**Lobby reception robot with an oval touch face**

**Who and why**
- Hotels, clinics and office buildings order it from our catalogue. It greets visitors, answers on a touch screen and leads them to a room.
- It runs unattended among the public, so it must look finished from all sides.

**Volume and cost**
- 200 a year, in batches of 50.
- A middle-priced product: cost matters, but not ahead of looks and safety.
- We build information kiosks. We can't pay for hard tools for large covers, and final assembly is by hand.

**Size and screen**
- At most 620 mm wide in any direction, 1,400 mm high and 75 kg.
- Portrait picture of at least 24 inches, between 400 and 1,200 mm above the floor, for standing and seated visitors.
- Visitors press the glass with up to 30 N. A 75 N push at 1 m height, from any side, must not topple the robot.

**Driving**
- 1 m/s on level floors, stopping within 0.5 m; turns on the spot.
- Climbs 1 in 12 ramps and 8 mm sills.
- Finds its way among people, bags and glass doors, and stops before stairs.
- Feels a bump of 25 N anywhere round its base.

**Power**
- Eight hours at an average 110 W; full again within 7 hours.
- Fits our charging dock: two sprung contacts 48 mm apart, 120 mm above the floor, with an infrared beacon midway.

**Safety and service**
- Emergency stop to ISO 13850.
- Staff can push it away by hand even with a flat battery.
- One technician with hand tools reaches battery and drives while it stands on its wheels.
- Dry indoor use, IP20.

**Design reasoning**

**What the lobby asks of the machine**

I budget 65 kg, or 638 N, and keep 2 kg of growth in mind. Four cases size the base:
- Ramp: at 5 degrees with 0.5 m/s² of acceleration, 65 × (0.86 + 0.5) = 88 N, plus about 12 N of rolling drag. That is 50 N at each of two driven tyres.
- Touch: 30 N at about 1 m height gives 30 N m.
- Push: 75 N at 1 m gives 75 N m.
- Stop: 1 m/s to rest within 0.5 m.

**Standing firm on a small circle**

1. *Two driven wheels in the middle, four casters round them.* This turns on the spot inside its own circle. Three support points would be simpler. But even at the full 620 mm width, with 86 mm from rim to swivel for a caster under its cover, they would stand about 224 mm from the centre, which leaves 112 mm to the tipping line: 638 N × 0.112 m = 71 N m, too little. With six points the nearest line, through the front casters, lies 138 mm out: 88 N m before lean.

2. *Hub motors of 173 mm diameter, without gears.* The ramp asks 50 N × 0.0865 m = 4.3 N m of a rated 6; the peak is 18. 1 m/s is 662 degrees a second of the 960 available. Each motor's spring-applied brake gives 4 N m, and holding on 5 degrees asks 2.4. A steel cap clamps the axle's flat and holds an estimated 65 N m.

3. *Each wheel slides upright on two 12 mm shafts.* Fixed wheels would hang clear where a ramp begins: there they must drop 6.5 mm below the line of the casters. The slides allow 8 down and 12 up. A 100 mm swing arm is cheaper, but 6 N m of motor torque would change its tyre's load by 60 N. The spring gives 8.9 N/mm × 16 mm = 142 N, and with the wheel's own weight each tyre carries 190 N.

4. *A 12.7 mm anti-roll bar ties the slides together.* A push from the side is then taken on the wheels' 340 mm track and not on the casters' 184 mm. It turns in acetal blocks, and its ends slide in acetal forks.

5. *Sills.* I design for 10 mm. A 63 mm caster needs 1.07 times its load to mount that edge, about 157 N for the front pair, or 170 with 2 kg more. The tyres give 190 N at friction 0.5. At the 72 kg of the check below, 10 mm would ask about 202 N and fail; the brief's 8 mm needs 0.89 times the load, about 169 N.

**A base that feels and sees**

6. *The whole skirt is the bumper.* A separate strip would miss a foot below it. The skirt hangs from an aluminium belly plate on six rubber mounts, 8 N/mm together, and gives about 10 mm any way. At front and back it stands 10 mm proud of the body's foot, so it touches first. Two plunger sensors read its position. From 0.15 m/s, 1 mm to trip, 1.5 of delay and about 6 of braking, with the mounts pushing back, use 8.5 mm. Lidar and sonars must slow the robot to that speed first.

7. *The lidar looks out of a 25 mm slot between skirt and body.* On the crown it would pass over bags and small children. Four 12.7 mm posts carry the body across the slot. Six sonars find glass, and a depth camera in the skirt looks ahead. Four drop sensors, two ahead and two astern, look down through the slot at 30 degrees; the front pair sees the floor 490 mm ahead of the casters.

**Holding a tall glass face steady**

8. *An inner frame carries the loads, and the shells hang on it.* Load-bearing shells would save parts, but would flex under a hand and pull at the glass. Steel chassis plate and upper deck are 6.35 mm, the base deck between them 3.04. Two 30 × 30 aluminium masts rise 830 mm from the upper deck.

9. *A 27 inch monitor behind oval toughened glass, 918 × 442 × 3 mm.* The face leans back 11 degrees, toward a standing visitor's eyes. The picture lies about 480 to 1,067 mm above the floor. A sheet-steel carrier joins the monitor to the masts. Two rails behind the monitor hold the front shell, so glass and picture stay in line.

10. *Shells and skirt of 4 mm ABS, vacuum formed.* Injection moulds of this size can't be paid for at 200 a year, and laminated covers need much handwork. The body parts along one upright plane, with 2 degrees of draft at the seam. The skirt parts at its sides.

**Power, stopping and cables**

11. *A 25.6 V, 35 Ah iron phosphate pack, low in the base.* 896 Wh / 110 W = 8.1 hours. At 7 A it fills in 5 hours plus the taper, under 6 in all. The controller keeps screen and computers off meanwhile, as they would take part of the 7 A. Two nickel-plated brass contacts and a receiver in the rear skirt meet the dock.

12. *The emergency stop cuts the driver's power and drops the brakes at once.* Braking through the driver first would stop shorter: at 1.5 m/s² it takes 0.33 m plus 0.05 of delay. But a relay that waits 1 s for it would add up to 1 m if driver and controller failed together. The brakes give 8 N m / 0.0865 m = 92 N and stop the robot in about 0.42 m. Each button's second contact makes the driver free the motors, as both brakings together would tip the robot; the controller reads it too, and drops the brakes if the relay sticks. One button is on the back. The other is on the left flank, where the rear shell's wall is milled flat for it. A release button frees the brakes while held, fed by a small reserve pack if the battery is flat.

13. *Power and controller boards stand on one panel behind the rear hatch.* Leads run down the masts in tie clips, cross the slot in two 40 mm ducts behind the lidar, and pass four clips under the base deck, inboard of the wheels. The brake leads have a slack bow for the wheels' travel.

**Making it**
- Steel plates, shelves, brackets and display carrier: laser cut, bent where needed, zinc plated or powder coated.
- Wheel carriers: milled aluminium, with bonded ball bushings. The rear seat is 0.2 mm wider, so that its bushing sets itself to the shafts.
- Pillars, posts, spring seats, ducts: turned from bar.
- Forks of skirt and shells, and skirt laps: printed ABS. Grilles, bezel, antenna cover and microphone seat: printed resin.
- Seam tongues and face bosses: moulded in small tools, 1,600 of each a year.
- Bought: motors, casters, battery, monitor, glass, computers, sensors, shafts and bushings.
- Service blocks: sawn from hardwood, each recessed 10 mm deep for a pillar screw's head. They are loose, and not in the model.

**Putting it together**
1. Fit casters, mounts, shafts, wheels, springs and anti-roll bar to the chassis plate, then the belly plate.
2. Add driver, switchgear and battery, then pillars and base deck. Tighten the shafts' top screws last.
3. Add posts, upper deck and masts, then shelves, boards, harness and display.
4. Slide the skirt halves on from front and back; fit front shell, rear shell and hatch.

For service, four screws free the skirt, which bares the drives. With two more screws the battery stop comes off and the pack slides out aft.

**Check against the brief**
- Width 548 mm, or 588 with the casters further out, height 1,264 mm: met.
- Mass 65 kg by budget, perhaps 67; the wider base adds about 4 and the larger pack 1, which makes 72 before the guards for IP20. That is within 75 by only 3 kg, on estimates: the parts' masses must be summed before release, the steel plates lightened if they run over, and the robot weighed.
- Picture 27 inches, 480 to 1,067 mm up: met.
- 30 N touch: 36 N m at the very top of the glass, against the 38 at which the front casters lift; too close to call met, as mass and spring load are estimates. A harder push rocks it. With the casters 20 mm further out they lift at 258 N × 0.168 m = 43 N m, which meets it.
- 75 N push: missed until the casters stand further out. It is weakest from behind. The body tips about 3 degrees before the wheels reach the end of their travel, which leaves about 75 N: no margin, to be tested. The casters must stand 20 mm further out, front and rear: 638 N × 0.020 m = 13 N m more. Of the wheels' 8 mm drop, a ramp then asks 7.4.
- 1 m/s and turning on the spot: met.
- Stop within 0.5 m: 0.38 m by the driver; to be tested. Each emergency stop is on the brakes alone and takes 0.42 m, or 0.46 at 72 kg, which must be measured at that weight.
- 1 in 12 ramp: met on torque, at 0.5 m/s; 72 kg asks 4.8 N m of the rated 6.
- 8 mm sill: not certain. A rigid drive wheel needs friction 0.46, and the 0.5 is assumed; the tyres' grip must be measured, and a softer tread chosen if it falls short. At 10 mm it would need 0.53.
- 25 N bump: about 17 N estimated; to be tested. In the worst diagonal position the stroke is 9.2 mm.
- Finding its way, and stairs: sight exceeds stopping distance; to be tested. The drop sensors must move out with the casters, to keep their 490 mm; on brakes alone at 72 kg that leaves only about 30 mm before a stair, too little on estimated figures, so their beams must also be aimed further ahead. Only sonars and drop sensors watch astern, so it backs at 0.3 m/s at most.
- Eight hours: met with a new pack, at 8.1; missed once the pack has aged by a few per cent. It must grow to 40 Ah, good for eight hours until 14% is lost, and the base must make room.
- Charge within 7 hours: met, at under 6, as screen and computers stay off until the pack is full. 40 Ah at 7 A is 5.7 hours plus the taper, under 7 in all if the taper stays below 1.3; to be timed.
- Dock: contact spacing and height met; docking to be tested.
- ISO 13850: to be assessed. The button on the back, 980 mm up, is out of reach from the screen. The second is therefore on the left flank, 860 mm up and about 110 mm behind the glass, at some cost in looks.
- Pushing by hand: met, as the reserve pack's 0.8 Ah feeds the brakes' 0.5 A for 1.6 hours. But the release button sits about 400 mm up and must be held, so one stoops to push.
- Service while standing: met. Taking a wheel out needs the rear shell off and the robot hung from the lifting eyes beneath it. It then rests on four blocks, which come with it, under the chassis plate's rim beside the wheels, outside the belly plate, before anyone reaches beneath. They are 110 mm high, which keeps the tyres 22 mm off the floor. They stand closer together fore and aft than the casters, so the hoist stays hooked to the eyes.
- IP20: missed as drawn. A 12.5 mm ball passes the slot and the base deck's 64 mm holes, and from below the openings round wheels and casters. Guards with smaller openings must cover the holes in both decks, and further guards must part wheels and casters from the electrics; then to be tested.
- Volume of 200 without hard tools for large covers: met. Price: not costed; parts and assembly must be priced before release.
- Finished from all sides: glass and painted covers surround it above and below the slot, but screws show on both flanks and on the back; to be judged on a first sample.

I have yet to draw three changes into the model that follows: the wider base, with casters and drop sensors 20 mm further out and the sensors aimed afresh, the 40 Ah pack, and the guards for IP20. For the first two, skirt, shells, decks and leads must be laid out afresh. Its release waits for them.

design.py (build123d, millimetres) builds the pieces and their assembly, and ends with product, the parts list, where each made piece names the folder of its shop programs. Its other words: bodies: what moves as one, the first standing still; joins: how the copies of a body hold; joints: a tree, each at 0 in the pose drawn; stops: copies that meet at the end of a range; loops: pins that close a linkage; rolls: how it runs on the floor; springs: their two ends; cables: drawn only; order: each copy with the way it comes from, and how far; show: about six seconds of the product at work; along: threaded on before the wire is fixed; yearly: how many are made in a year; spec: the ratings, loads, sizes and flows of such a product; drives: what moves each axis. Part 1 of 4:

FILE: design.py
import functools
import math

from build123d import *


# ---------------------------------------------------------------- stock
PLATE, DECK, SHEET, THIN = 6.35, 3.04, 1.9, 1.52  # steel gauges
WALL = 4  # formed ABS shells
CLEAR = {3: 3.4, 4: 4.5, 5: 5.5, 6: 6.6, 8: 9}  # clearance holes for screws
STANDOFF_D, DRIVER_STANDOFF_D, CLINCH_D = 4.2, 7.1, 5.4  # holes for M3 and M4 clinch standoffs, and for M4 clinch nuts
SINK, INSERT = {3: 6.8, 4: 9}, {3: (4, 6), 4: (5, 8)}  # countersinks for ISO 10642, and heat-set inserts
SINK_RIM = 0.1  # of a countersink in a curved wall
PCB, BOARD_CORNER = 1.6, 3

# ---------------------------------------------------------------- skirt and slot
BASE_R = 274
SKIRT_Z, SLOT_Z, BODY_Z = 31, 231, 256  # foot of the skirt, floor and roof of the lidar slot
SKIRT_LEANS, SKIRT_RADII = (2, 8, 32, 90), (880, 230)  # three arcs turn the wall from upright into the belly
WINDOW, WINDOW_Z = (84, 28), 201  # depth camera
LENS_X, LENS_D = (-25, 2, 24), 16
SONAR, SONAR_Z, FRONT_SONARS = (40, 15), 157, (-41, 0, 41)
SONAR_TURNS = (*FRONT_SONARS, *(180 + a for a in FRONT_SONARS))  # three more look astern
SONAR_BACK, SONAR_NOSE = 258, (36, 12, 7)  # seat of the sonar in its grille
SKIRT_STROKE = 10  # the skirt is the bumper: its belly plate hangs on rubber mounts, and gives so far any way
RING_R, RING_T = (195, BASE_R - WALL - SKIRT_STROKE - 2), 5
RING_SCREWS = [(207 * math.cos(a), 207 * math.sin(a)) for a in map(math.radians, range(0, 360, 60))]
RIM_SEAL, RIM_LIP = (8, 1), (0.5, 5)  # soft seal between base deck and skirt: depth and thickness of its foot, thickness and droop of its lip

# The skirt parts at its sides. With four screws out, its halves slide off fore and aft while the robot stands on its wheels
BELLY_R, BELLY_Z, BELLY_HOLE_R = 196, 40, 204  # the belly plate and its top, and the opening for it in the skirt
BELLY_EAR, WHEEL_WELL, BAR_WELL = 10, (68, 176, 16), (86, 30)
BELLY_BREAK = 0.3  # a hand under the skirt meets the plate's cut edges: they are broken by so much on both faces
SKIRT_FORK, SKIRT_FORK_TURNS = (44, 24, 20), (-54, 0, 54)  # forks in each half grip the belly plate's edge: depth, width, height
SKIRT_JAW = 14  # how far they reach over it
LAP, LAP_Z, LAP_TURN, LAP_SCREW_Z = (56, 102, 9), 153, 92.5, (120, 187)  # bonded in the front half, screwed through the rear one

# ---------------------------------------------------------------- face
LEAN, FACE_Y, FACE_Z = 11, -195, 316  # lean of the glass, and its lowest point; its lower corners lie a stroke inside the skirt's circle
GLASS_W, GLASS_L, GLASS_T, GLASS_FULL = 442, 918, 3, 4.5
LEDGE, MARGIN, RIM_ROUND, TAPE_T = 2, 0.5, 3.5, 1  # depth of the flat that carries the glass, its margin, and the blend round it
UP = Vector(0, math.sin(math.radians(LEAN)), math.cos(math.radians(LEAN)))
FACE = Plane(Vector(0, FACE_Y, FACE_Z) + UP * GLASS_L / 2, x_dir=(1, 0, 0), z_dir=(0, -UP.Z, UP.Y))
PICTURE, DISPLAY_V = (336, 598), 7
ARC_R, ARC_V, ARC_HALF, ARC_W, ARC_T = 194, -422, 50, 20, 3  # blue arc: radius, lowest point, half angle, width, sheet
DISPLAY = (360, 622, 20)  # open-frame module
DISPLAY_BOX, DISPLAY_BOX_V = (140, 130, 24), 83  # its electronics
VESA = [(u, v) for u in (-100, 100) for v in (-200, 200)]  # VESA 200 x 400, M4
DISPLAY_WINDOW, TAIL_NOTCH = (DISPLAY[0] + 4, DISPLAY[1] + 6), (40, 10)  # opening in shell and tape, which leaves the monitor free
TAIL_V = DISPLAY_V - (DISPLAY_WINDOW[1] + TAIL_NOTCH[1]) / 2
EYE_V, EYE_D = 385, 22  # visitor camera behind the glass
BOSS_D, BOSS_H, BOSS_FLANGE = 11, DISPLAY[2] - WALL, (26, 3)  # bonded behind the face, for screws from the back

# ---------------------------------------------------------------- body
# The room in the shells sweeps from the base circle to the face's rim. Each row is a Bezier rail from foot to rim.
FOOT_R, RIM_OUT = BASE_R - SKIRT_STROKE - WALL, MARGIN + RIM_ROUND  # the skirt stands proud of the shells by its stroke, so that it meets a wall or a leg first
RIM_LOW, RIM_TOP = (FACE.from_local_coords((0, s * (GLASS_L / 2 + RIM_OUT), -LEDGE - WALL)) for s in (-1, 1))
CHIN_Y, CHIN_Z = (-FOOT_R, -247, -198, RIM_LOW.Y), (BODY_Z, 289, 305, RIM_LOW.Z)
SPINE_Y = (FOOT_R, 247, 98, 160, 100, -2, RIM_TOP.Y)  # the back
SPINE_Z = (BODY_Z, 602, 1108, 1124, 1200, 1262, RIM_TOP.Z)
HALF_WIDTH = (FOOT_R, 235, 235, 226, 227, GLASS_W / 2 + RIM_OUT)
SKEW = (0, 0.05, 0.09, -0.02, 0)  # shifts the widest line fore and aft
FULL_FRONT, FULL_BACK = (2, 2.3, 4, 4.3, GLASS_FULL), (2, 2, 3, 7.6, 5.1, GLASS_FULL)  # 2 is an ellipse
SEAM_RISE, SEAM_RUN = 1, 28  # both shells flare 2 degrees at their seam, for draft
SEAM_GAP = 0.6  # between the shells
TURNS = [math.pi * k / 40 for k in range(41)]
TONGUE, TONGUE_Z = (42, 24, 3), (390, 580, 770, 945)  # bonded in the front shell, screwed through the rear one
TONGUE_Y, TONGUE_BEND, TONGUE_BOSS, GLUE_GAP = 12, 7, (9, 8), 0.2  # its screw lies so far behind the seam, where the wall turns 7 degrees
FORK, FORK_TURN, FORK_PLAY = (20, 30, 26), 55, 0.2  # forks in each shell's foot grip the upper deck's edge: depth, width, height
STUBS, STUB_Y, STUB_R, STUB_BORE = ((58, 1264), (72, 1258)), 20, (13, 5.5), 6  # antenna cover: x and top of each lobe
STUB_Z, STUB_HOLE = 1212, 8  # the antennas pass through the shell
MIC_Y, MIC_RING, MIC_PORT_D = 36, 20, 2.5  # six microphones in the crown, each sealed to its own port
MIC_PORTS = [(MIC_RING * math.cos(a), MIC_RING * math.sin(a)) for a in map(math.radians, range(0, 360, 60))]
MIC_BOARD, MIC_SEAT = (26, 24), (29, 8, 3)  # radius and flat of the array; radius of its seat, depth under the wall, and rim

# Service recess in the back
BACK_LEAN = math.radians(11)
BACK = Plane((0, 184, 680), x_dir=(-1, 0, 0), z_dir=(0, math.cos(BACK_LEAN), math.sin(BACK_LEAN)))
RECESS, RECESS_SLOPE, RECESS_ROUND, RECESS_BRINK = (190, 700), 30, 30, 8
OPENING, HATCH, HATCH_T = (130, 400), (160, 520), 3
TAB_V, TAB_W, TAB_DROP = 240, 156, 24  # screw rows, and the shelves' tabs behind them
SHELL_SCREW_U, HATCH_SCREW_U = 25, 62
SHELL_SCREWS, HATCH_SCREWS = ([(s * u, t * TAB_V) for t in (-1, 1) for s in (-1, 1)] for u in (SHELL_SCREW_U, HATCH_SCREW_U))
STOP_V, STOP_HOLE, SWITCH_V, SWITCH_HOLE = 305, 22.5, -300, 20.5  # IEC 60947 22 mm device, 20 mm round rocker
SIDE_STOP, SIDE_STOP_FLAT = (22, 860), (31, 0.7, 0.2)  # a second stop on the left flank, for a visitor at the screen: its y and z; diameter of the flats milled for it, and their depths outside and inside
RELEASE, RELEASE_HOLE = (45, -288), 16.5  # 16 mm button: while it is held the brakes are off, for pushing by hand, even with the stop pressed or the battery flat
FAN, FAN_V, FAN_PITCH = (80, 25), 140, 71.5  # 80 mm fan frame
VENT_W, VENT_PITCH, INLET_V = 4.5, 9, -140

# ---------------------------------------------------------------- running gear
CASTER_X, CASTER_ROWS, CASTER_D, CASTER_W = 92, (-154, 164), 63, 24
CASTER_H, CASTER_TRAIL, CASTER_PLATE, CASTER_PITCH = 80, 16, (60, 2.5), 46
CASTER_WELL = 116  # its opening in the belly leaves the skirt its stroke, whichever way the wheel points
CASTER_WELL_ENDS, CASTER_WELL_CORNER = (232, 238), 20  # each row's openings end at that radius, where the skirt has risen clear of the wheel
SILL = 10  # the front casters mount it from a standstill with 157 N, of the 190 N that the tyres give at friction 0.5
WHEEL_D, WHEEL_W, WHEEL_X = 173, 46, 170  # 6.5 inch hub motor
AXLE_Z = WHEEL_D / 2
AXLE_D, AXLE_BORE, AXLE_FLAT, AXLE_END = 16, 8, 6, 60  # the flat lies 6 from the axis
# Suspension: each wheel slides upright on two shafts, so that driving and braking don't change its load
SLIDE_X, SLIDE_W, SLIDE_L, SLIDE_UNDER = 127, 30, 120, -5
RISE, FALL = SILL + 2, 8
CLAMP_HOLES, CLAMP_THREAD, CAP = [(x, y) for x in (-8, 8) for y in (-15, 15)], 16, (49, 44)
SHAFT_D, SHAFT_Y, SHAFT_THREAD = 12, 44, 18
PILOT, PILOT_PLAY = (10, 6), 0.02  # the shaft's foot stands in a reamed hole; its head is screwed tight last, where the carrier puts it
BUSH, BUSH_PLAY, BUSH_DEPTH, BUSH_FLOOR_D = (21, 57), 0.03, 58, 14  # LM12LUU ball bushing, and its seat
BUSH_SEATS = [(-SHAFT_Y, BUSH[0]), (SHAFT_Y, BUSH[0] + 0.2)]  # the rear bushing floats, and is bonded once the carrier stands on both shafts
SPRING_D, SPRING_WIRE, SPRING_COILS = 24, 3, 10  # 8.9 N/mm
SPRING_FREE, SPRING_FITTED, SPRING_WELL = 88, 72, (25, 12.5)  # 142 N, which with the wheel's own weight is 190 N at each tyre
SEAT, SEAT_THREAD = (28, 5, 16), 15  # flange, its thickness, and the spigot that ends the rise
BUMP, DROOP, DROOP_BORE = (15, 3), (28, 3), 11.8  # rubber stops
# An anti-roll bar lets the wheels rise and fall only together, so that a push from the side is taken on their track and not on the casters'.
# With 110 N for each mm between them, the body leans 0.4 degrees at most until the inner tyre lifts
BAR_D, BAR_PLAY, BAR_BEND = 12.7, 0.1, 20
BAR_ARM, BAR_ARM_X, BAR_END_X, BAR_DIP = 72, 68, 108, 4  # its arms slope down to their ends
BEARING_BLOCK, BEARING_X, BLOCK_HOLES = (16, 40, 15), 39, [(0, -14), (0, 14)]  # half a bearing
BAR_FORK, BAR_FORK_X, BAR_SLOT, BAR_FLOAT = (*BEARING_BLOCK[:2], 25), 103, 17, 0.5  # the floors of the forks' slots keep the bar between them
BAR_SLOT_DEPTH = BAR_END_X + BAR_FLOAT - BAR_FORK_X + BAR_FORK[0] / 2
BAR_Y, BAR_Z = -BAR_ARM * math.cos(math.radians(BAR_DIP)), CASTER_H - BEARING_BLOCK[2]
BAR_END_Z, CAP_Z = BAR_Z - BAR_ARM * math.sin(math.radians(BAR_DIP)), AXLE_Z - AXLE_FLAT

# ---------------------------------------------------------------- frame
CHASSIS_R, CHASSIS_TOP = 228, CASTER_H + PLATE
WHEEL_NOTCH, AXLE_NOTCH = (143, 92), (84, 27)
BASE_DECK_TOP = SLOT_Z - RING_T
BASE_DECK_Z, BASE_DECK_R, UPPER_DECK_R = BASE_DECK_TOP - DECK, RING_R[1], 251
UPPER_DECK_Z = BODY_Z + 4
UPPER_DECK_TOP = UPPER_DECK_Z + PLATE
PILLAR_D, PILLAR_L, PILLAR_THREAD = 19.05, BASE_DECK_Z - CHASSIS_TOP, 20
POST_D, POST_BORE, POST_L = 12.7, 8.5, UPPER_DECK_Z - BASE_DECK_TOP
DUCT_D, DUCT_HOLE, DUCT_BORE, DUCT_SPIGOT, DUCT_PLAY = 50, 46, 40, 3, 0.4
MOUNT_D, MOUNT_L = 15, CASTER_H - BELLY_Z  # the six give 8 N a mm
MAST, MAST_L, MAST_X, MAST_Y, MAST_THREAD = 30, 830, 100, 10, 20  # 30 x 30 profile, slot 8
MAST_SLOT, MAST_CORE = ((4.1, 15), (4.1, 12.8), (8.25, 12.8), (8.25, 10), (4.2, 6)), 6.8
MAST_TOP = UPPER_DECK_TOP + MAST_L
LIFTING_EYE = (36, 20, 6, 13)  # DIN 580 M8, one on each mast: outside, inside and collar, collar's height, thread
DOWEL, DOWEL_SEAT, DOWEL_SLIP, DOWEL_OUT = (5, 24), 4.98, 5.1, 3  # dowels in the masts set the height of both shells
ANGLE, ANGLE_HOLE = (28, 40), 27
SHELF_W, SHELF_FLANGE, SHELF_HOLE, SHELF_DOWEL = 236, 50, 23, 40
RAIL_W, RAIL_END, RAIL_HOLE, RAIL_SCREWS = 50, 210, 5, [(u, v) for u in (-199, 199) for v in (-14, 14)]
CARRIER_L, CARRIER_Z, CARRIER_DOWEL_Z = 456, (585, 760, 935), 720
CARRIER_SLOT = 12  # level slots, by which the front shell's edge is set to the masts
HEAD_DEPTH, HEAD_H, HEAD_W = 30, 70, 70  # bracket for the visitor camera


def corners(x, y):
    return [(s * x, t * y) for s in (1, -1) for t in (-1, 1)]


CASTERS = [(s * CASTER_X, y) for s in (1, -1) for y in CASTER_ROWS]
CASTER_HOLES = corners(CASTER_PITCH / 2, CASTER_PITCH / 2)
SLIDES, SHAFTS = [(SLIDE_X, 0), (-SLIDE_X, 0)], corners(SLIDE_X, SHAFT_Y)
PILLARS, DUCTS = corners(165, 125), [(100, 100), (-100, 100)]  # the ducts stand in the lidar's blind quarter
MOUNTS = [*corners(132, 100), (0, -165), (0, 165)]
BAR_BEARINGS = [(BEARING_X, BAR_Y), (-BEARING_X, BAR_Y)]
SEAT_Z = BASE_DECK_Z - SEAT[1]
SPRING_Z = SEAT_Z - SPRING_FITTED
SPIGOT_L = SPRING_FITTED - RISE - BUMP[1]
SLIDE_TOP, SLIDE_EAR = SPRING_Z + SPRING_WELL[1] - AXLE_Z, CHASSIS_TOP + DROOP[1] + FALL - AXLE_Z

# ---------------------------------------------------------------- electrics
BATTERY, BATTERY_Y, BATTERY_PLAY = (160, 260, 128), 52, 2  # it is held between two pads; with the rear skirt and its stop off, it slides out under its straps
PAD, PAD_CORNER, PAD_GAP = (150, 24, 4), 3, 2.7  # foam, squeezed by a third
STRAP_W, STRAP_Y, STRAP_HOLE_X, STRAP_END = 24, (-50, 90), 95, 102
PANEL_W, PANEL_H, PANEL_FOOT, PANEL_MID, BATTERY_STOP_H = 164, 124, 26, 62, 36
PANEL_HOLES, PANEL_SLOT = [(-45, 16), (45, 16)], 9
PANEL_Y = BATTERY[1] / 2 + PAD_GAP
DRIVER, DRIVER_HOLES = (150, 97, 31), corners(71, 22)
GEAR_AT, GEAR_HOLES = (122, 130), [(-23, 0), (23, 0)]  # fuse block on the left, contactor on the right
TAP_FUSE, TAP_FUSE_HOLES = (-120, 161), [(-17, 0), (17, 0)]  # behind the contactor: it guards the thin lead that senses and precharges the motor bus
RESERVE, RESERVE_HOLES = (105, 46, 24), [(-59, 0), (59, 0)]  # between the masts: a pack of its own frees the brakes when the battery is dead
BOARD_PANEL, BOARD_PANEL_Z, BOARD_PANEL_HOLES = (230, 266), 660, corners(MAST_X, 121)  # both boards face the hatch
HARNESS_NOTCH = (2 * MAST_X - MAST, 5, 2)  # between the masts, where the leads cross the panel's upper and lower edges: width, depth, corners
EDGE_STRIP = (HARNESS_NOTCH[0] - 2 * HARNESS_NOTCH[2], 5, 1)  # it covers the cut edge in each notch: length, depth of its groove, wall
# Sockets: series, ways and place. Only those of one voltage and pin order are alike.
SERIES = {"VH": (3.96, 5.9, 9.7, 16), "XH": (2.5, 4.9, 5.8, 10), "EH": (2.5, 5, 3.8, 8), "PH": (2, 3.9, 4.5, 8)}  # JST: pitch, length past the end pins, width, height
POWER_BOARD, POWER_V, POWER_HOLES = (180, 130), -50, [*corners(85, 60), *corners(28, 60)]
POWER_SOCKETS = {"battery": ("VH", 2, (-80, 35)), "charger": ("VH", 3, (-78, -9)), "switch": ("VH", 4, (-62, 57)), "navigation": ("XH", 3, (-42, 57)),
                 "stop": ("XH", 6, (-11, 57)), "drives": ("XH", 7, (11, 57)), "link": ("XH", 10, (65, 57)),
                 "display": ("XH", 4, (-42, -57)), "interface": ("XH", 4, (12, -57)), "lidar": ("XH", 2, (-17, -57)), "fan": ("XH", 2, (40, -57)),
                 "brakes": ("XH", 5, (41, 57)), "reserve": ("EH", 2, (-78, 47))}
CONTROL_BOARD, CONTROL_V, CONTROL_HOLES = (150, 70), 75, [*corners(70, 30), (0, -30), (0, 30)]
CONTROL_SOCKETS = {"link": ("XH", 10, (50, 29)), "ring": ("PH", 2, (-64, 12)), "arc": ("PH", 2, (-64, -4)),
                   **{name: ("PH", 3, (x, -29)) for name, x in (("front left drop", -56), ("rear left drop", -44), ("left bumper", -32), ("dock", -20),
                                                                ("right bumper", 10), ("rear right drop", 20), ("front right drop", 30))},
                   "rear sonars": ("PH", 4, (42, -29)), "front sonars": ("PH", 4, (55, -29)), "can": ("PH", 5, (64, -3)), "battery": ("PH", 5, (64, -14)), "host": ("PH", 6, (65, 12))}
TALL_STANDOFF, STANDOFF = 12, 8
# Four drop sensors look down through the slot, at the floor 490 ahead of the casters and 100 outside the tyres; the longest stop, on the brakes alone, takes 420
DROP, DROP_TURNS, DROP_HOLES = (35, 21, 13.5), (-155, -25, 155, 25), [(-12, 0), (12, 0)]
DROP_AIM, DROP_R, DROP_BACK = math.radians(30), 252, 58  # the beam's slope, its radius at the slot's roof, and the bracket's distance from there
DROP_FOOT, DROP_FEET, DROP_NOTCH = 22, [(-10, -14), (10, -14)], (32, 28)
DROP_LEG = (BODY_Z + DROP_BACK * math.sin(DROP_AIM) - UPPER_DECK_TOP) / math.cos(DROP_AIM)
DROP_KNEE = DROP_R - DROP_BACK * math.cos(DROP_AIM) - DROP_LEG * math.sin(DROP_AIM)
DROP_BRACKETS = [Location((0, 0, 0), (0, 0, a)) * Location((0, DROP_KNEE, UPPER_DECK_TOP)) for a in DROP_TURNS]
DROP_FACE = Plane((0, DROP_LEG * math.sin(DROP_AIM), DROP_LEG * math.cos(DROP_AIM)), x_dir=(1, 0, 0), z_dir=(0, math.cos(DROP_AIM), -math.sin(DROP_AIM)))
GROMMET = (8, 12, 14)  # bore, hole, lip
RING_FEED, RING_STRIP = (160, 94), (3.3, 4)  # LED strip inside the light ring
# Two plunger sensors, each half pressed in, read where the skirt's rim is: which way it is pushed, how far, and whether it still is.
# From 0.15 m/s, to which lidar and sonars slow the robot near anything, a stop takes 1 mm to trip, 1.5 in 10 ms of delay and 6 to brake.
BUMPER, BUMPER_TURNS, BUMPER_HOLES = (44, 14, 15), (35, -35), [(0, -11), (0, 11)]
PLUNGER = (5, 13, 8)  # diameter, how far it stands out, and how far under the deck
HOLDER_Z, HOLDER_BORE, HOLDER_OUT = (405, 470, 835, 1020), 24, 18  # cable holders up each mast
CLIP_X, CLIP_Y, CLIP_BORE, CLIP_OUT, CLIP_HOLE = 97, (30, -95), 15, 11, [(14, 0)]  # clips under the base deck keep the leads inboard of wheels and carriers
CLIPS = [(s * CLIP_X, y) for s in (1, -1) for y in CLIP_Y]
LIDAR, LIDAR_Y, LIDAR_Z, LIDAR_HOLES = (50, 70), -160, 197, corners(20, 20)  # scans 47 above its foot
LIDAR_BRACKET, LIDAR_FEET = (60, 104), corners(44, 15)
# The depth camera is screwed to its bezel and rides with the skirt. Its lenses end 2 behind the bezel's face, with a clear cone of over 120 degrees.
DEPTH_CAMERA, DEPTH_Y, DEPTH_LENS, DEPTH_EARS, DEPTH_HOLES = (80, 20, 20), -256, (LENS_D - 0.5, 13), (102, 10, 2.5), [(-46, 0), (46, 0)]
CONTACT_BLOCK, CONTACT_Y, CONTACT_Z = (80, 28, 16), 246, 120  # in the rear skirt; the dock's own contacts are sprung
CONTACT_X, CONTACT, CONTACT_SUNK, STUD_BORE, DOCK_EYE = 24, (19.05, 5, 33), 2, 6.4, 10  # the hexagon head lies in a pocket, and can't turn
WASHER, NUT_H, LUG = (12, 6.4, 1.6), 5.2, (1.2, 20, 5.5)  # M6; the lug's thickness, length and barrel
LUG_Z = -WASHER[2] - NUT_H  # one nut holds the stud in the block, and a second clamps the lug on the first, metal on metal
SPEAKERS, SPEAKER_HOLES, SPEAKER_CAN = [(178, 10), (-178, 10)], corners(26.5, 26.5), (62, 55)
COMPUTER, COMPUTER_Y, COMPUTER_HOLES = (150, 105, 48), 132, corners(82, 30)
INTERFACE, INTERFACE_V, INTERFACE_HOLES = (146, 102), -75, corners(69, 47)
TOUCH, TOUCH_V, TOUCH_HOLES = (70, 30), -185, corners(31, 11)
EYE_HOLES = corners(15, 15)

SKIRT_WINDOWS = {side: [middle, *((a, SONAR_Z, SONAR) for a in FRONT_SONARS)] for side, middle in ((-1, (0, WINDOW_Z, WINDOW)), (1, (0, CONTACT_Z, CONTACT_BLOCK[:2])))}
CONTACTS = [(CONTACT_X, 0), (-CONTACT_X, 0)]
DISPLAY_AT = FACE.location * Location((0, DISPLAY_V, -LEDGE))
CARRIER_AT = DISPLAY_AT * Location((0, 0, -DISPLAY[2] - DECK))
FRONT_SCREWS = [(u, DISPLAY_V + row + v) for row in (VESA[0][1], VESA[1][1]) for u, v in RAIL_SCREWS]


# ================================================================ shapes that several pieces share
def moved(points, x, y):
    return [(x + a, y + b) for a, b in points]


def strip(line, t):
    """Section of bent sheet: one face follows the line, the metal lies on its left, inside radii are t."""
    line = [Vector(p) for p in line]
    lefts = [Vector(0, 0, 1).cross(b - a).normalized() for a, b in zip(line, line[1:])]
    mitres = [lefts[0], *((a + b) / (1 + a.dot(b)) for a, b in zip(lefts, lefts[1:])), lefts[-1]]
    other = [p + m * t for p, m in zip(line, mitres)]
    radii = [2 * t if a.cross(b).Z > 0 else t for a, b in zip(lefts, lefts[1:])]
    with BuildSketch(mode=Mode.PRIVATE) as section:
        with BuildLine():
            FilletPolyline(*line, radius=radii)
            FilletPolyline(*other, radius=[3 * t - r for r in radii])
            Line(line[0], other[0])
            Line(line[-1], other[-1])
        make_face()
    return section.sketch


def rounds(points, d):
    """Circles of one size, as a sketch."""
    with BuildSketch(mode=Mode.PRIVATE) as pattern:
        with Locations(*points):
            Circle(d / 2)
    return pattern.sketch


def arc_band(width):
    """Outline of the blue arc, about its own lowest point."""
    with BuildSketch(mode=Mode.PRIVATE) as band:
        SlotArc(Edge.make_circle(ARC_R, Plane((0, ARC_R, 0)), 270 - ARC_HALF, 270 + ARC_HALF), width)
    return band.sketch


def bezier(values, t):
    n = len(values) - 1
    return sum(v * math.comb(n, k) * t**k * (1 - t) ** (n - k) for k, v in enumerate(values))


def across(turn, full):
    return math.copysign(math.sqrt(1 - abs(math.cos(turn)) ** full), math.sin(turn))


def body_point(t, turn):
    """A point of the room's wall: t runs from the foot to the rim, turn from the spine round to the chin."""
    yf, zf, yb, zb, half, skew, front, back = (bezier(rail, t) for rail in (CHIN_Y, CHIN_Z, SPINE_Y, SPINE_Z, HALF_WIDTH, SKEW, FULL_FRONT, FULL_BACK))
    aft = (1 + math.cos(turn)) / 2
    f = aft + skew * math.sin(turn) ** 2 / 2
    return Vector(half * across(turn, front + (back - front) * aft), yf + (yb - yf) * f, zf + (zb - zf) * f)


def body_way(t, turn):
    return (body_point(t, turn + 0.001) - body_point(t, turn - 0.001)).normalized()


def body_normal(t, turn):
    return (body_point(t + 0.001, turn) - body_point(t - 0.001, turn)).cross(body_way(t, turn)).normalized()


@functools.cache
def skin_end(turn):
    """Where the body ends and the rim's blend begins, and the turn of the rim's nearest point."""
    t, near = 0.95, turn
    for _ in range(20):
        gap, step = body_point(t, turn) - body_point(1, near), body_point(1, near + 0.001) - body_point(1, near - 0.001)
        near += 0.002 * gap.dot(step) / step.dot(step)
        t = 1 - (1 - t) * math.sqrt(RIM_ROUND * step.length / gap.cross(step).length)
    return t, near


def skin_point(f, turn, wall, side):
    t = f * skin_end(turn)[0]
    p = body_point(t, turn)
    flare = SEAM_RISE * (1 - math.tanh(side * p.Y / SEAM_RUN)) * (1 - f**20)
    p += body_normal(t, turn) * (wall + flare)
    return p if f else Vector(p.X, p.Y, BODY_Z)


def rim_point(f, turn, wall):
    """The rim rolls over from the body (f = 0) into the flat of the face (f = 1)."""
    t, near = skin_end(turn)
    edge, n, flat = body_point(1, near), body_normal(t, turn), FACE.z_dir
    corner = edge + (n + flat) * (wall / (1 + n.dot(flat)))
    end = edge - flat.cross(body_way(1, near)) * RIM_ROUND + flat * wall
    a, b, c = (1 - f) ** 2, f * (1 - f) * (n + flat).length, f**2
    return (skin_point(1, turn, wall, 0) * a + corner * b + end * c) / (a + b + c)


def rib(points):
    """Half a section, square to the middle plane at both ends."""
    points = [Vector(p.X * (0 < k < len(points) - 1), p.Y, p.Z) for k, p in enumerate(points)]
    ways = [Vector(points[1].X, 0, 0), Vector(-points[-2].X, 0, 0)]
    return Wire([Edge.make_spline(points, ways, parameters=list(range(len(points))), scale=False)])


def both_halves(half):
    return Face(Wire([*half.edges(), *half.mirror(Plane.YZ).edges()]))


@functools.cache
def hull(wall, side):
    """The body as a solid, wall outside its room, flared for the front (-1) or the rear (1) shell."""
    ribs = [rib([skin_point(k / 36, a, wall, side) for a in TURNS]) for k in range(37)]
    rim = [ribs[-1], *(rib([rim_point(k / 8, a, wall) for a in TURNS]) for k in range(1, 9))]
    left = [*Shell.make_loft(ribs).faces(), *Shell.make_loft(rim).faces()]
    return Solid(Shell([*left, *(f.mirror(Plane.YZ) for f in left), both_halves(ribs[0]), both_halves(rim[-1])])).fix()


def recess(sunk):
    """The service recess, or the same so much deeper."""
    grow, rise = 2 * sunk * math.tan(math.radians(RECESS_SLOPE / 2)), 40
    with BuildPart(mode=Mode.PRIVATE) as pocket:
        for height, more in ((0, grow), (rise, grow + 2 * rise / math.tan(math.radians(RECESS_SLOPE)))):
            with BuildSketch(BACK.offset(height - sunk)):
                SlotOverall(RECESS[1] + more, RECESS[0] + more, rotation=90)
        loft(ruled=True)
        fillet(pocket.faces().sort_by(Axis(BACK.origin, BACK.z_dir))[0].edges(), RECESS_ROUND + sunk)
    return pocket.part


@functools.cache
def half_hull(wall, side, past=0):
    """The front (-1) or rear (1) half, cut so far past the seam."""
    half = hull(wall, side).split(Plane.ZX.offset(-side * past), Keep.TOP if side > 0 else Keep.BOTTOM)
    if side < 0:
        return half
    half = half.cut(recess(WALL - wall))
    brink = [e for e in half.edges().filter_by(GeomType.BSPLINE) if (p := e @ 0.5).Y > 100 and p.Z > BODY_Z + 1 and abs(p.X) > 1]
    return half.fillet(RECESS_BRINK + wall, brink)


def oval():
    return both_halves(rib([Vector(GLASS_W / 2 * across(a, GLASS_FULL), GLASS_L / 2 * math.cos(a)) for a in TURNS]))


@functools.cache
def bowl(under, top=SLOT_Z):
    """The skirt as a solid, so far under its outer face, up to that height."""
    outs = [Vector(math.cos(a), -math.sin(a)) for a in map(math.radians, SKIRT_LEANS)]
    knots = [Vector(BASE_R, SLOT_Z)]
    for radius, a, b in zip((*SKIRT_RADII, None), outs, outs[1:]):
        knots.append(knots[-1] + (b - a) * (radius or (SKIRT_Z - knots[-1].Y) / (b - a).Y))
    knots = [p - n * under for p, n in zip(knots, outs)]
    ways = [Vector(n.Y, -n.X) for n in outs]
    rim = knots[0] + ways[0] * ((top - knots[0].Y) / ways[0].Y)
    with BuildPart(mode=Mode.PRIVATE) as solid:
        with BuildSketch(Plane.XZ):
            with BuildLine():
                for a, b, way in zip(knots, knots[1:], ways):
                    TangentArc(a, b, tangent=way)
                Polyline(knots[-1], (0, knots[-1].Y), (0, rim.Y if top > SLOT_Z else knots[0].Y), *([rim] if top > SLOT_Z else []), knots[0])
            make_face()
        revolve()
    return solid.part


def seen_from_seam(plane, u, v):
    """Where a point of a leaning plane lies in the seam's plane."""
    p = plane.from_local_coords((u, v, 0))
    return (p.X, p.Z)


def display_opening():
    with BuildSketch(mode=Mode.PRIVATE) as opening:
        with Locations(seen_from_seam(FACE.offset(-LEDGE - WALL / 2), 0, DISPLAY_V)):
            height = DISPLAY_WINDOW[1] * UP.Z
            Rectangle(DISPLAY_WINDOW[0], height)
            with Locations((0, -height / 2)):
                Rectangle(TAIL_NOTCH[0], 2 * TAIL_NOTCH[1])
        fillet(opening.vertices(), 4.5)
    return opening.sketch


def arc_opening():
    with BuildSketch(mode=Mode.PRIVATE) as opening:
        with Locations(seen_from_seam(FACE.offset(-LEDGE), 0, ARC_V - 1)):
            add(arc_band(ARC_W + 6))
    return opening.sketch


def hatch_opening():
    with BuildSketch(mode=Mode.PRIVATE) as opening:
        with Locations(seen_from_seam(BACK, 0, 0)):
            RectangleRounded(OPENING[0], OPENING[1] * math.cos(BACK_LEAN), 15)
    return opening.sketch


def wells():
    """For casters and wheels."""
    with BuildSketch(mode=Mode.PRIVATE) as openings:
        for caster, end in zip(CASTERS, 2 * CASTER_WELL_ENDS):
            core = rounds([caster], CASTER_WELL - 2 * CASTER_WELL_CORNER) & Circle(end - CASTER_WELL_CORNER, mode=Mode.PRIVATE)
            offset(core.face(), CASTER_WELL_CORNER, mode=Mode.ADD)
        with Locations((WHEEL_X, 0), (-WHEEL_X, 0)):
            RectangleRounded(*WHEEL_WELL)
    return openings.sketch


def belly_opening():
    with BuildSketch(mode=Mode.PRIVATE) as opening:
        Circle(BELLY_HOLE_R)
        add(wells())
    return opening.sketch


def skirt_seat(turn, z):
    """On the skirt's outer face, so many degrees round from the front."""
    point, normal = min(bowl(0).find_intersection_points(Axis((0, 0, z), (0, -1, 0))), key=lambda hit: hit[0].Y)
    return Location((0, 0, 0), (0, 0, turn)) * Plane(point, x_dir=(1, 0, 0), z_dir=normal).location


def lap_seats():
    return [skirt_seat(side * LAP_TURN, z) for side in (1, -1) for z in LAP_SCREW_Z]


@functools.cache
def bumper_places():
    """Under the base deck; x runs out along the plunger, to the skirt's wall."""
    reach = -skirt_seat(0, BASE_DECK_Z - PLUNGER[2]).position.Y - WALL - PLUNGER[1] - BUMPER[0] / 2
    return [Location((0, 0, 0), (0, 0, turn - 90)) * Location((reach, 0, BASE_DECK_Z), (180, 0, 0)) for turn in BUMPER_TURNS]


def inner_wall(side, point, way):
    """Where a line from inside meets the front (-1) or rear (1) shell, and the normal there."""
    return max(hull(0, side).find_intersection_points(Axis(point, way)), key=lambda hit: hit[0].dot(Vector(way)))


@functools.cache
def seam_seats():
    """On the inside of the rear shell, at each screw of the seam; x runs aft."""
    hits = [inner_wall(1, (0, TONGUE_Y, z), (side, 0, 0)) for side in (1, -1) for z in TONGUE_Z]
    return [Plane(point, x_dir=Vector(0, 1, 0) - normal * normal.Y, z_dir=normal) for point, normal in hits]


@functools.cache
def side_stop():
    """On the inside of the rear shell's left flank; x runs aft."""
    point, normal = inner_wall(1, (0, *SIDE_STOP), (1, 0, 0))
    return Plane(point, x_dir=Vector(0, 1, 0) - normal * normal.Y, z_dir=normal)


@functools.cache
def mic_plane():
    """The flat of the microphones' seat, which leans with the crown."""
    point, normal = inner_wall(1, (0, MIC_Y, MAST_TOP), (0, 0, 1))
    return Plane(point, x_dir=(1, 0, 0), z_dir=(0, normal.Y, normal.Z)).offset(-MIC_SEAT[1])


def mic_outline(play=0):
    with BuildSketch(mode=Mode.PRIVATE) as outline:
        Circle(MIC_BOARD[0] + play)
        with Locations((0, MIC_BOARD[1] + play)):
            Rectangle(2 * MIC_BOARD[0], MIC_BOARD[0], align=(Align.CENTER, Align.MIN), mode=Mode.SUBTRACT)
    return outline.sketch


def turned(profile):
    """A solid of revolution about z, from its corners as radius and height."""
    with BuildPart(mode=Mode.PRIVATE) as solid:
        with BuildSketch(Plane.XZ):
            Polygon(*profile, align=None)
        revolve()
    return solid.part


ON = (Align.CENTER, Align.CENTER, Align.MIN)
UNDER = (Align.CENTER, Align.CENTER, Align.MAX)


# ================================================================ shells and covers
def make_front_shell():
    with BuildPart() as shell:
        add(half_hull(WALL, -1, -SEAM_GAP / 2))
        add(half_hull(0, -1, 1), mode=Mode.SUBTRACT)
        extrude(Plane.XZ * (display_opening() + arc_opening()), BASE_R, dir=(0, -1, 0), mode=Mode.SUBTRACT)
        with Locations(FACE.offset(-LEDGE)), Locations((0, EYE_V)):
            Hole(EYE_D / 2, 2 * WALL)
    return shell.part


def make_rear_shell():
    with BuildPart() as shell:
        add(half_hull(WALL, 1, -SEAM_GAP / 2))
        add(half_hull(0, 1, 1), mode=Mode.SUBTRACT)
        extrude(Plane.XZ * hatch_opening(), BASE_R, dir=(0, 1, 0), mode=Mode.SUBTRACT)
        with Locations(BACK):
            with Locations(*SHELL_SCREWS):
                CounterSinkHole(CLEAR[4] / 2, SINK[4] / 2, 2 * WALL, 90)
            for points, d in ((HATCH_SCREWS, CLEAR[4]), ([(0, STOP_V)], STOP_HOLE), ([(0, SWITCH_V)], SWITCH_HOLE), ([RELEASE], RELEASE_HOLE)):
                with Locations(*points):
                    Hole(d / 2, 2 * WALL)
        with Locations(*[seat.offset(WALL - SINK_RIM) for seat in seam_seats()]):
            CounterSinkHole(CLEAR[3] / 2, SINK[3] / 2 - SINK_RIM, 2 * WALL, 90)
        flat, outside, inside = SIDE_STOP_FLAT
        with Locations(side_stop().offset(WALL - outside)):
            Cylinder(flat / 2, WALL, align=ON, mode=Mode.SUBTRACT)
        with Locations(side_stop().offset(inside)):
            Cylinder(flat / 2, WALL, align=UNDER, mode=Mode.SUBTRACT)
        with Locations(side_stop()):
            Cylinder(STOP_HOLE / 2, 4 * WALL, mode=Mode.SUBTRACT)
        extrude(mic_plane() * rounds(MIC_PORTS, MIC_PORT_D), 20, mode=Mode.SUBTRACT)
        extrude(Plane.XY.offset(STUB_Z) * rounds([(x, STUB_Y) for x, _ in STUBS], STUB_HOLE), 30, mode=Mode.SUBTRACT)
    return shell.part


def skirt_half(side):
    """The front (-1) or rear (1) half."""
    with BuildPart(mode=Mode.PRIVATE) as half:
        add(bowl(0))
        add(bowl(WALL, SLOT_Z + 1), mode=Mode.SUBTRACT)
        split(bisect_by=Plane.ZX.offset(side * SEAM_GAP / 2), keep=Keep.TOP if side > 0 else Keep.BOTTOM)
        extrude(belly_opening(), CASTER_H, mode=Mode.SUBTRACT)
        for turn, z, size in SKIRT_WINDOWS[side]:
            with BuildSketch(Plane.XZ.rotated((0, 0, 90 + 90 * side + turn)).offset(CHASSIS_R)), Locations((0, z)):
                SlotOverall(*size)
            extrude(amount=60, mode=Mode.SUBTRACT)
    return half.part


def make_front_skirt():
    return skirt_half(-1)


def make_rear_skirt():
    with BuildPart() as skirt:
        add(skirt_half(1))
        with Locations(*[seat * Location((0, 0, 1)) for seat in lap_seats()]):
            CounterSinkHole(CLEAR[4] / 2, SINK[4] / 2 + 1, 2 * WALL, 90)
    return skirt.part


def make_skirt_lap():  # its origin is on the robot's axis
    width, height, t = LAP
    with BuildPart() as lap:
        with BuildSketch(Plane.XZ), Locations((0, LAP_Z)):
            Rectangle(width, height)
        extrude(amount=BASE_R)
        add(bowl(WALL + 0.05), mode=Mode.INTERSECT)
        add(bowl(WALL + t), mode=Mode.SUBTRACT)
        with Locations(*[skirt_seat(0, z) for z in LAP_SCREW_Z]):
            Hole(INSERT[4][0] / 2, 2 * (WALL + t))
    return lap.part


def make_skirt_fork():  # it lies along +x from the robot's axis, and its back follows the skirt
    (depth, width, height), low, high = SKIRT_FORK, BELLY_Z - DECK - FORK_PLAY, BELLY_Z + FORK_PLAY
    tip, root, heel, sole = BELLY_R - SKIRT_JAW, BELLY_R + FORK_PLAY, BELLY_HOLE_R - 0.5, SKIRT_Z + 1
    with BuildPart() as fork:
        with BuildSketch(Plane.XZ):
            Polygon((root, sole), (tip + depth, sole), (tip + depth, sole + height), (root, sole + height), align=None)
        extrude(amount=width / 2, both=True)
        add(bowl(WALL + GLUE_GAP / 2), mode=Mode.INTERSECT)
        with BuildSketch(Plane.XZ):
            Polygon((tip, sole), (heel, sole), (heel, sole + height), (root, sole + height), (tip, high + 6), (tip, high + 2), (tip + 4, high),
                    (root, high), (root, low), (tip + 4, low), (tip, low - 1.5), align=None)
        extrude(amount=width / 2, both=True)
    return fork.part


def make_belly_plate():
    gap = SKIRT_FORK[1] / 2 + FORK_PLAY
    ear = [(gap, BELLY_R - 4), (gap + BELLY_EAR, BELLY_R - 4), (gap + BELLY_EAR, BELLY_HOLE_R), (gap + 2, BELLY_HOLE_R), (gap, BELLY_HOLE_R - 3)]
    with BuildPart() as plate:
        with BuildSketch():
            Circle(BELLY_R)
            for sx, sy in corners(1, 1):  # ears beside the middle forks keep the skirt from turning
                Polygon(*[(sx * x, sy * y) for x, y in ear[::sx * sy]], align=None)
            add(wells() + rounds(MOUNTS, CLEAR[4]), mode=Mode.SUBTRACT)
            with Locations((WHEEL_X, 0), (-WHEEL_X, 0)):  # under the axle caps and their forks
                RectangleRounded(2 * (WHEEL_X - BAR_WELL[0]), 2 * BAR_WELL[1], 8, mode=Mode.SUBTRACT)
        extrude(amount=-DECK)
    return plate.part


def fan_slots():
    """Centre and length of each slot over the fan."""
    return [((0, FAN_V + k * VENT_PITCH), round(2 * math.sqrt(38**2 - (k * VENT_PITCH) ** 2))) for k in range(-3, 4)]


def make_hatch():
    with BuildPart() as hatch:
        with BuildSketch():
            RectangleRounded(*HATCH, 24)
            for centre, length in fan_slots():
                with Locations(centre):
                    SlotOverall(length, VENT_W, mode=Mode.SUBTRACT)
            with Locations((0, INLET_V)), GridLocations(0, VENT_PITCH, 1, 7):
                SlotOverall(90, VENT_W, mode=Mode.SUBTRACT)
            add(rounds([*HATCH_SCREWS, *moved(corners(FAN_PITCH / 2, FAN_PITCH / 2), 0, FAN_V)], CLEAR[4]), mode=Mode.SUBTRACT)
        extrude(amount=HATCH_T)
    return hatch.part


def make_face_tape():
    with BuildPart() as tape:
        with BuildSketch():
            add(oval())
            with Locations((0, DISPLAY_V)):
                RectangleRounded(*DISPLAY_WINDOW, 3, mode=Mode.SUBTRACT)
            with Locations((0, ARC_V)):
                add(arc_band(ARC_W), mode=Mode.SUBTRACT)
            with Locations((0, EYE_V)):
                Circle(5, mode=Mode.SUBTRACT)
            with Locations((0, TAIL_V)):  # for the touch sensor's flat tail
                Rectangle(TAIL_NOTCH[0] - 10, TAIL_NOTCH[1] + 1, mode=Mode.SUBTRACT)
        extrude(amount=TAPE_T)
    return tape.part


def make_light_arc():
    with BuildPart() as diffuser:
        extrude(arc_band(ARC_W + 20), ARC_T)
    return diffuser.part


def make_light_ring():
    with BuildPart() as ring:
        with BuildSketch():
            Circle(RING_R[1])
            Circle(RING_R[0], mode=Mode.SUBTRACT)
            add(rounds(PILLARS, POST_D + 1) + rounds(RING_SCREWS, 3.8), mode=Mode.SUBTRACT)
        extrude(amount=RING_T)
    return ring.part


def skirt_insert(size, z, sunk, back, flange=10):
    """A plug for a window of the skirt, on a flange so much longer that follows the inside of the wall; its origin is on the robot's axis."""
    with BuildPart(mode=Mode.PRIVATE) as insert:
        for longer, wider, under in ((-0.4, -0.4, sunk), (flange, 10, WALL + 0.05)):
            with BuildSketch(Plane.XZ.offset(back)), Locations((0, z)):
                SlotOverall(size[0] + longer, size[1] + wider)
            add(extrude(amount=30, mode=Mode.PRIVATE) & bowl(under))
    return insert.part


def make_camera_bezel():
    back = Plane.XZ.offset(-DEPTH_Y)
    with BuildPart() as bezel:
        add(skirt_insert(WINDOW, WINDOW_Z, 1, -DEPTH_Y, 28))
        extrude(back * rounds([(x, WINDOW_Z) for x in LENS_X], LENS_D), BASE_R, mode=Mode.SUBTRACT)
        extrude(back * rounds(moved(DEPTH_HOLES, 0, WINDOW_Z), INSERT[3][0] + 0.1), INSERT[3][1] + 0.5, mode=Mode.SUBTRACT)  # for bonded inserts
    return bezel.part


def make_sonar_grille():
    with BuildPart() as grille:
        add(skirt_insert(SONAR, SONAR_Z, 0.3, SONAR_BACK))
        with BuildSketch(Plane.XZ.offset(SONAR_BACK)), Locations((0, SONAR_Z)):
            SlotOverall(*SONAR_NOSE[:2])
        extrude(amount=SONAR_NOSE[2] + 0.3, mode=Mode.SUBTRACT)
        with BuildSketch(Plane.XZ.offset(SONAR_BACK)), Locations((0, SONAR_Z)), GridLocations(3.4, 3.4, 9, 3):
            Circle(1)
        extrude(amount=20, mode=Mode.SUBTRACT)
    return grille.part


def make_antenna_cover():
    with BuildPart() as cover:
        for x, top in STUBS:
            with BuildPart(Plane((x, STUB_Y, STUB_Z))) as lobe:
                Cone(*STUB_R, top - STUB_Z, align=ON)
                fillet(lobe.edges().sort_by(Axis.Z)[-1], 3.5)
        add(hull(WALL + 0.05, 1), mode=Mode.SUBTRACT)
        for x, top in STUBS:
            with Locations((x, STUB_Y, STUB_Z)):
                Cylinder(STUB_BORE / 2, top - STUB_Z - 3, align=ON, mode=Mode.SUBTRACT)
    return cover.part


def tongue_face():
    """The side that lies on the shells, from the glued end to the tip that leads the rear shell on."""
    length, _, t = TONGUE
    tip = TONGUE_BOSS[0]
    return [(tip - length, -(length - tip - TONGUE_Y) * math.tan(math.radians(TONGUE_BEND))), (-TONGUE_Y, 0), (tip / 2, 0), (tip, -t / 2)]


def make_seam_tongue():
    (_, width, t), (d, height), face = TONGUE, TONGUE_BOSS, tongue_face()
    with BuildPart() as tongue:
        with BuildSketch(Plane.XZ):
            Polygon(*face[::-1], *moved(face[:2], 0, -t), (face[-1][0], -t), align=None)
        extrude(amount=width / 2, both=True)
        with Locations((0, 0, -t)):
            Cone(d / 2 - 0.1, d / 2, height - t, align=UNDER)
        Hole(INSERT[3][0] / 2)
    return tongue.part


def make_face_boss():
    (flange, t), r = BOSS_FLANGE, BOSS_D / 2
    with BuildPart() as boss:
        add(turned([(0, 0), (flange / 2, 0), (flange / 2, t), (r + 0.25, t), (r, BOSS_H), (0, BOSS_H)]))
        fillet(boss.edges().filter_by(GeomType.CIRCLE).group_by(Axis.Z)[1].sort_by(SortBy.RADIUS)[0], 1)
        Cone(INSERT[4][0] / 2 - 0.15, INSERT[4][0] / 2, BOSS_H, align=ON, mode=Mode.SUBTRACT)
    return boss.part


def foot_fork(side):
    """It lies along +x from the robot's axis; its back follows the front (-1) or rear (1) shell."""
    (depth, width, height), low, high = FORK, UPPER_DECK_Z - FORK_PLAY, UPPER_DECK_TOP + FORK_PLAY
    tip, root = FOOT_R - depth, UPPER_DECK_R + FORK_PLAY
    with BuildPart(mode=Mode.PRIVATE) as fork:
        with BuildSketch(Plane.XZ):
            Polygon((tip, BODY_Z + 0.3), (FOOT_R - 3, BODY_Z + 0.3), (BASE_R, BODY_Z + 12), (BASE_R, BODY_Z + height), (root, BODY_Z + height), (tip, high + 6), (tip, high + 2), (tip + 4, high),
                    (root, high), (root, low), (tip + 4, low), (tip, low - 1.5), align=None)
        extrude(amount=width / 2, both=True)
        add(hull(-GLUE_GAP / 2, side).rotate(Axis.Z, -side * (90 - FORK_TURN)), mode=Mode.INTERSECT)
    return fork.part


def make_front_fork():
    return foot_fork(-1)


def make_rear_fork():
    return foot_fork(1)


def make_microphone_seat():
    radius, depth, rim = MIC_SEAT
    with BuildPart() as seat:
        with Locations((0, 0, -rim)):
            Cylinder(radius, depth + rim + 1, align=ON)
        add(mic_plane().to_local_coords(hull(-GLUE_GAP, 1)), mode=Mode.INTERSECT)
        extrude(mic_outline(0.3), -rim, mode=Mode.SUBTRACT)
        extrude(rounds(MIC_PORTS, MIC_PORT_D), depth, mode=Mode.SUBTRACT)
    return seat.part


def make_microphone_tape():
    with BuildPart() as tape:
        extrude(mic_outline() - rounds(MIC_PORTS, MIC_PORT_D), -TAPE_T)
    return tape.part

# ================================================================ frame
# The plates' powder coat is masked at threads and under pillars and posts, so the power board's plated hole grounds the whole frame.
def make_chassis_plate():
    (wheel_x, wheel_y), (axle_x, axle_y) = WHEEL_NOTCH, AXLE_NOTCH
    notch = [(250, -wheel_y), (250, wheel_y), (wheel_x, wheel_y), (wheel_x, axle_y), (axle_x, axle_y), (axle_x, -axle_y), (wheel_x, -axle_y), (wheel_x, -wheel_y)]
    panels = [(x, BATTERY_Y + s * (PANEL_Y + y)) for x, y in PANEL_HOLES for s in (-1, 1)]
    holes = {
        4: [*MOUNTS, *(p for s in (1, -1) for p in moved(GEAR_HOLES, s * GEAR_AT[0], GEAR_AT[1])), *moved(TAP_FUSE_HOLES, *TAP_FUSE)],
        5: [*(p for x, y in CASTERS for p in moved(CASTER_HOLES, x, y)), *panels, *((s * STRAP_HOLE_X, y) for s in (-1, 1) for y in STRAP_Y),
            *(p for x, y in BAR_BEARINGS for p in moved(BLOCK_HOLES, x, y))],
        PILOT[0]: SHAFTS,
        CLEAR[8]: PILLARS,
    }
    with BuildPart() as plate:
        with BuildSketch() as outline:
            Circle(CHASSIS_R)
            for side in (1, -1):
                Polygon(*[(side * x, y) for x, y in notch[::side]], align=None, mode=Mode.SUBTRACT)
            fillet([v for v in outline.vertices() if abs(v.Y) < wheel_y + 1], 4)
            for d, points in holes.items():
                add(rounds(points, d), mode=Mode.SUBTRACT)
        extrude(amount=PLATE)
    return plate.part


def make_base_deck():
    with BuildPart() as deck:
        with BuildSketch():
            Circle(BASE_DECK_R)
            with Locations((0, LIDAR_Y)):
                RectangleRounded(LIDAR[0] + 3, LIDAR[0] + 3, 4, mode=Mode.SUBTRACT)
            threads = RING_SCREWS + moved(LIDAR_FEET, 0, LIDAR_Y) + [p for x, y in CLIPS for p in moved(CLIP_HOLE, x, y)]
            threads += [tuple((at * Location(p)).position)[:2] for at in bumper_places() for p in BUMPER_HOLES]
            for points, d in ((PILLARS, CLEAR[8]), (SHAFTS + SLIDES, CLEAR[6]), (DUCTS, DUCT_HOLE), (threads, 3), ([RING_FEED], 8.5)):
                add(rounds(points, d), mode=Mode.SUBTRACT)
            with Locations((0, 20)), GridLocations(0, 90, 1, 3):  # lightening holes, which also air the base
                Circle(32, mode=Mode.SUBTRACT)
        extrude(amount=DECK)
    return deck.part


def make_upper_deck():
    masts = [(s * MAST_X, MAST_Y) for s in (-1, 1)]
    feet = [(x, y + s * (MAST / 2 + ANGLE_HOLE)) for x, y in masts for s in (-1, 1)]
    with BuildPart() as deck:
        with BuildSketch():
            Circle(UPPER_DECK_R)
            for points, d in ((PILLARS + masts, CLEAR[8]), (DUCTS, DUCT_HOLE), ([(0, LIDAR_Y)], LIDAR[0]), (feet, 6), (moved(RESERVE_HOLES, 0, MAST_Y), 4),
                              ([(0, -55), (0, 75), (0, 190)], 90), ([(105, -100), (-105, -100)], 70)):
                add(rounds(points, d), mode=Mode.SUBTRACT)
            with Locations(*[Location((0, 0, -UPPER_DECK_TOP)) * at for at in DROP_BRACKETS]):
                with Locations(*DROP_FEET):
                    Circle(1.5, mode=Mode.SUBTRACT)
                with Locations((0, UPPER_DECK_R - DROP_KNEE)):  # for the beam
                    RectangleRounded(DROP_NOTCH[0], 2 * DROP_NOTCH[1], 4, mode=Mode.SUBTRACT)
            for x, y in SPEAKERS:  # the speakers play down into the slot
                add(rounds(moved(SPEAKER_HOLES, x, y), 4), mode=Mode.SUBTRACT)
                for k, length in ((-2, 34), (-1, 52), (0, 56), (1, 52), (2, 34)):
                    with Locations((x, y + 11 * k)):
                        SlotOverall(length, 6, mode=Mode.SUBTRACT)
        extrude(amount=PLATE)
    return deck.part


def make_pillar():
    with BuildPart() as pillar:
        Cylinder(PILLAR_D / 2, PILLAR_L, align=ON)
        chamfer(pillar.edges().filter_by(GeomType.CIRCLE), 0.5)
        with Locations(Plane.XY.offset(PILLAR_L), Plane.YX):
            Hole(4, PILLAR_THREAD)
            Hole(3.4, PILLAR_THREAD + 6)
    return pillar.part


def make_post():
    with BuildPart() as post:
        Cylinder(POST_D / 2, POST_L, align=ON)
        chamfer(post.edges().filter_by(GeomType.CIRCLE), 0.3)
        Hole(POST_BORE / 2)
    return post.part


def make_harness_duct():
    with BuildPart() as duct:
        with Locations((0, 0, -DUCT_SPIGOT)):
            Cylinder((DUCT_HOLE - DUCT_PLAY) / 2, POST_L + 2 * DUCT_SPIGOT, align=ON)
        chamfer(duct.edges().filter_by(GeomType.CIRCLE), 0.5)
        Cylinder(DUCT_D / 2, POST_L, align=ON)
        Hole(DUCT_BORE / 2)
    return duct.part


def mast_section():
    with BuildSketch(mode=Mode.PRIVATE) as section:
        RectangleRounded(MAST, MAST, 2)
        with PolarLocations(0, 4):
            Polygon(*MAST_SLOT[::-1], *[(-x, y) for x, y in MAST_SLOT], align=None, mode=Mode.SUBTRACT)
        Circle(MAST_CORE / 2, mode=Mode.SUBTRACT)
    return section.sketch


def mast_dowels():
    """Height over the mast's foot, and way, of the dowels for both shelves and the display carrier."""
    shelves = [(shelf_corner(row).Z - SHELF_DOWEL - UPPER_DECK_TOP, Vector(0, 1, 0)) for row in (-1, 1)]
    return [*shelves, (CARRIER_DOWEL_Z - UPPER_DECK_TOP, Vector(1, 0, 0))]


def make_mast():
    with BuildPart() as mast:
        extrude(mast_section(), MAST_L)
        with Locations(Plane.XY.offset(MAST_L), Plane.YX):
            Hole(4, MAST_THREAD)
        with Locations(*[Plane((0, 0, z), z_dir=way) for z, way in mast_dowels()]):
            Hole(DOWEL_SEAT / 2, MAST)
    return mast.part


def make_mast_angle():
    width, leg = ANGLE
    with BuildPart() as angle:
        extrude(Plane.YZ * strip([(0, leg), (0, 0), (leg, 0)], DECK), width / 2, both=True)
        with Locations((0, ANGLE_HOLE, 0), Plane.XZ * Location((0, ANGLE_HOLE))):
            Hole(CLEAR[6] / 2)
    return angle.part


def shelf_corner(row):
    """Where a shelf bends down into its tab, behind the lower (-1) or upper (1) row of screws."""
    return BACK.from_local_coords((0, row * TAB_V + TAB_DROP, -WALL))


def shelf_place(row):
    return Location((0, MAST_Y + MAST / 2, shelf_corner(row).Z))


def shelf(row, windows):
    depth = shelf_corner(row).Y - MAST_Y - MAST / 2
    tab = Vector(math.sin(BACK_LEAN), -math.cos(BACK_LEAN)) * (TAB_DROP + 12)
    half = [(SHELF_W / 2, -1), (SHELF_W / 2, depth - 50), (TAB_W / 2, depth - 10), (TAB_W / 2, depth + 20)]
    with BuildPart(mode=Mode.PRIVATE) as sheet:
        extrude(Plane.YZ * strip([Vector(depth, 0) + tab, (depth, 0), (0, 0), (0, -SHELF_FLANGE)], SHEET), SHELF_W / 2, both=True)
        with BuildSketch():
            Polygon(*half, *[(-x, y) for x, y in reversed(half)], align=None)
        extrude(amount=50, both=True, mode=Mode.INTERSECT)
        extrude(windows, -SHEET, mode=Mode.SUBTRACT)
        with Locations(Plane.XZ), Locations((-MAST_X, -SHELF_HOLE), (MAST_X, -SHELF_HOLE)):
            Hole(CLEAR[6] / 2, 2 * SHEET)
        with BuildSketch(Plane.XZ):
            with Locations((MAST_X, -SHELF_DOWEL)):
                Circle(DOWEL_SLIP / 2)
            with Locations((-MAST_X, -SHELF_DOWEL)):
                SlotOverall(DOWEL_SLIP + 2, DOWEL_SLIP)
        extrude(amount=-SHEET, mode=Mode.SUBTRACT)
        with Locations(shelf_place(row).inverse() * BACK.location):
            with Locations(*[(u, v, -WALL) for u, v in SHELL_SCREWS + HATCH_SCREWS if v * row > 0]):
                Hole(CLINCH_D / 2, 2 * SHEET)
    return sheet.part


def make_lower_shelf():
    middle = COMPUTER_Y - MAST_Y - MAST / 2
    return shelf(-1, rounds([(-36, middle), (36, middle)], 56) + rounds(moved(COMPUTER_HOLES, 0, middle), CLINCH_D))


def make_upper_shelf():
    return shelf(1, rounds([(-62, 48), (0, 48), (62, 48)], 48))


HEAD_AT = Location((0, 0, MAST_TOP))
EYE_AT = FACE.location * Location((0, EYE_V, -HEAD_DEPTH - SHEET))


def make_head_bracket():
    foot = FACE_Y + (MAST_TOP - FACE_Z) * UP.Y / UP.Z + HEAD_DEPTH / UP.Z
    half = [(SHELF_W / 2, -20), (SHELF_W / 2, 11), (MAST_X - 20, 11), (HEAD_W / 2, HEAD_H), (HEAD_W / 2, HEAD_H + 1)]  # low beside the lifting eyes
    with BuildPart() as bracket:
        extrude(Plane.YZ * strip([(foot + HEAD_H * UP.Y, HEAD_H * UP.Z), (foot, 0), (MAST_Y + MAST / 2 + 3, 0)], SHEET), SHELF_W / 2, both=True)
        with BuildSketch(Plane((0, foot, 0), FACE.x_dir, FACE.z_dir)):
            Polygon(*half, *[(-x, v) for x, v in reversed(half)], align=None)
        extrude(amount=80, both=True, mode=Mode.INTERSECT)
        with Locations((-MAST_X, MAST_Y), (MAST_X, MAST_Y)):
            Hole(CLEAR[8] / 2, 2 * SHEET)
        with Locations(HEAD_AT.inverse() * EYE_AT):
            Hole(GROMMET[1] / 2, 2 * SHEET)  # for the camera's lead
            with Locations(*EYE_HOLES):
                Hole(STANDOFF_D / 2, 2 * SHEET)
    return bracket.part
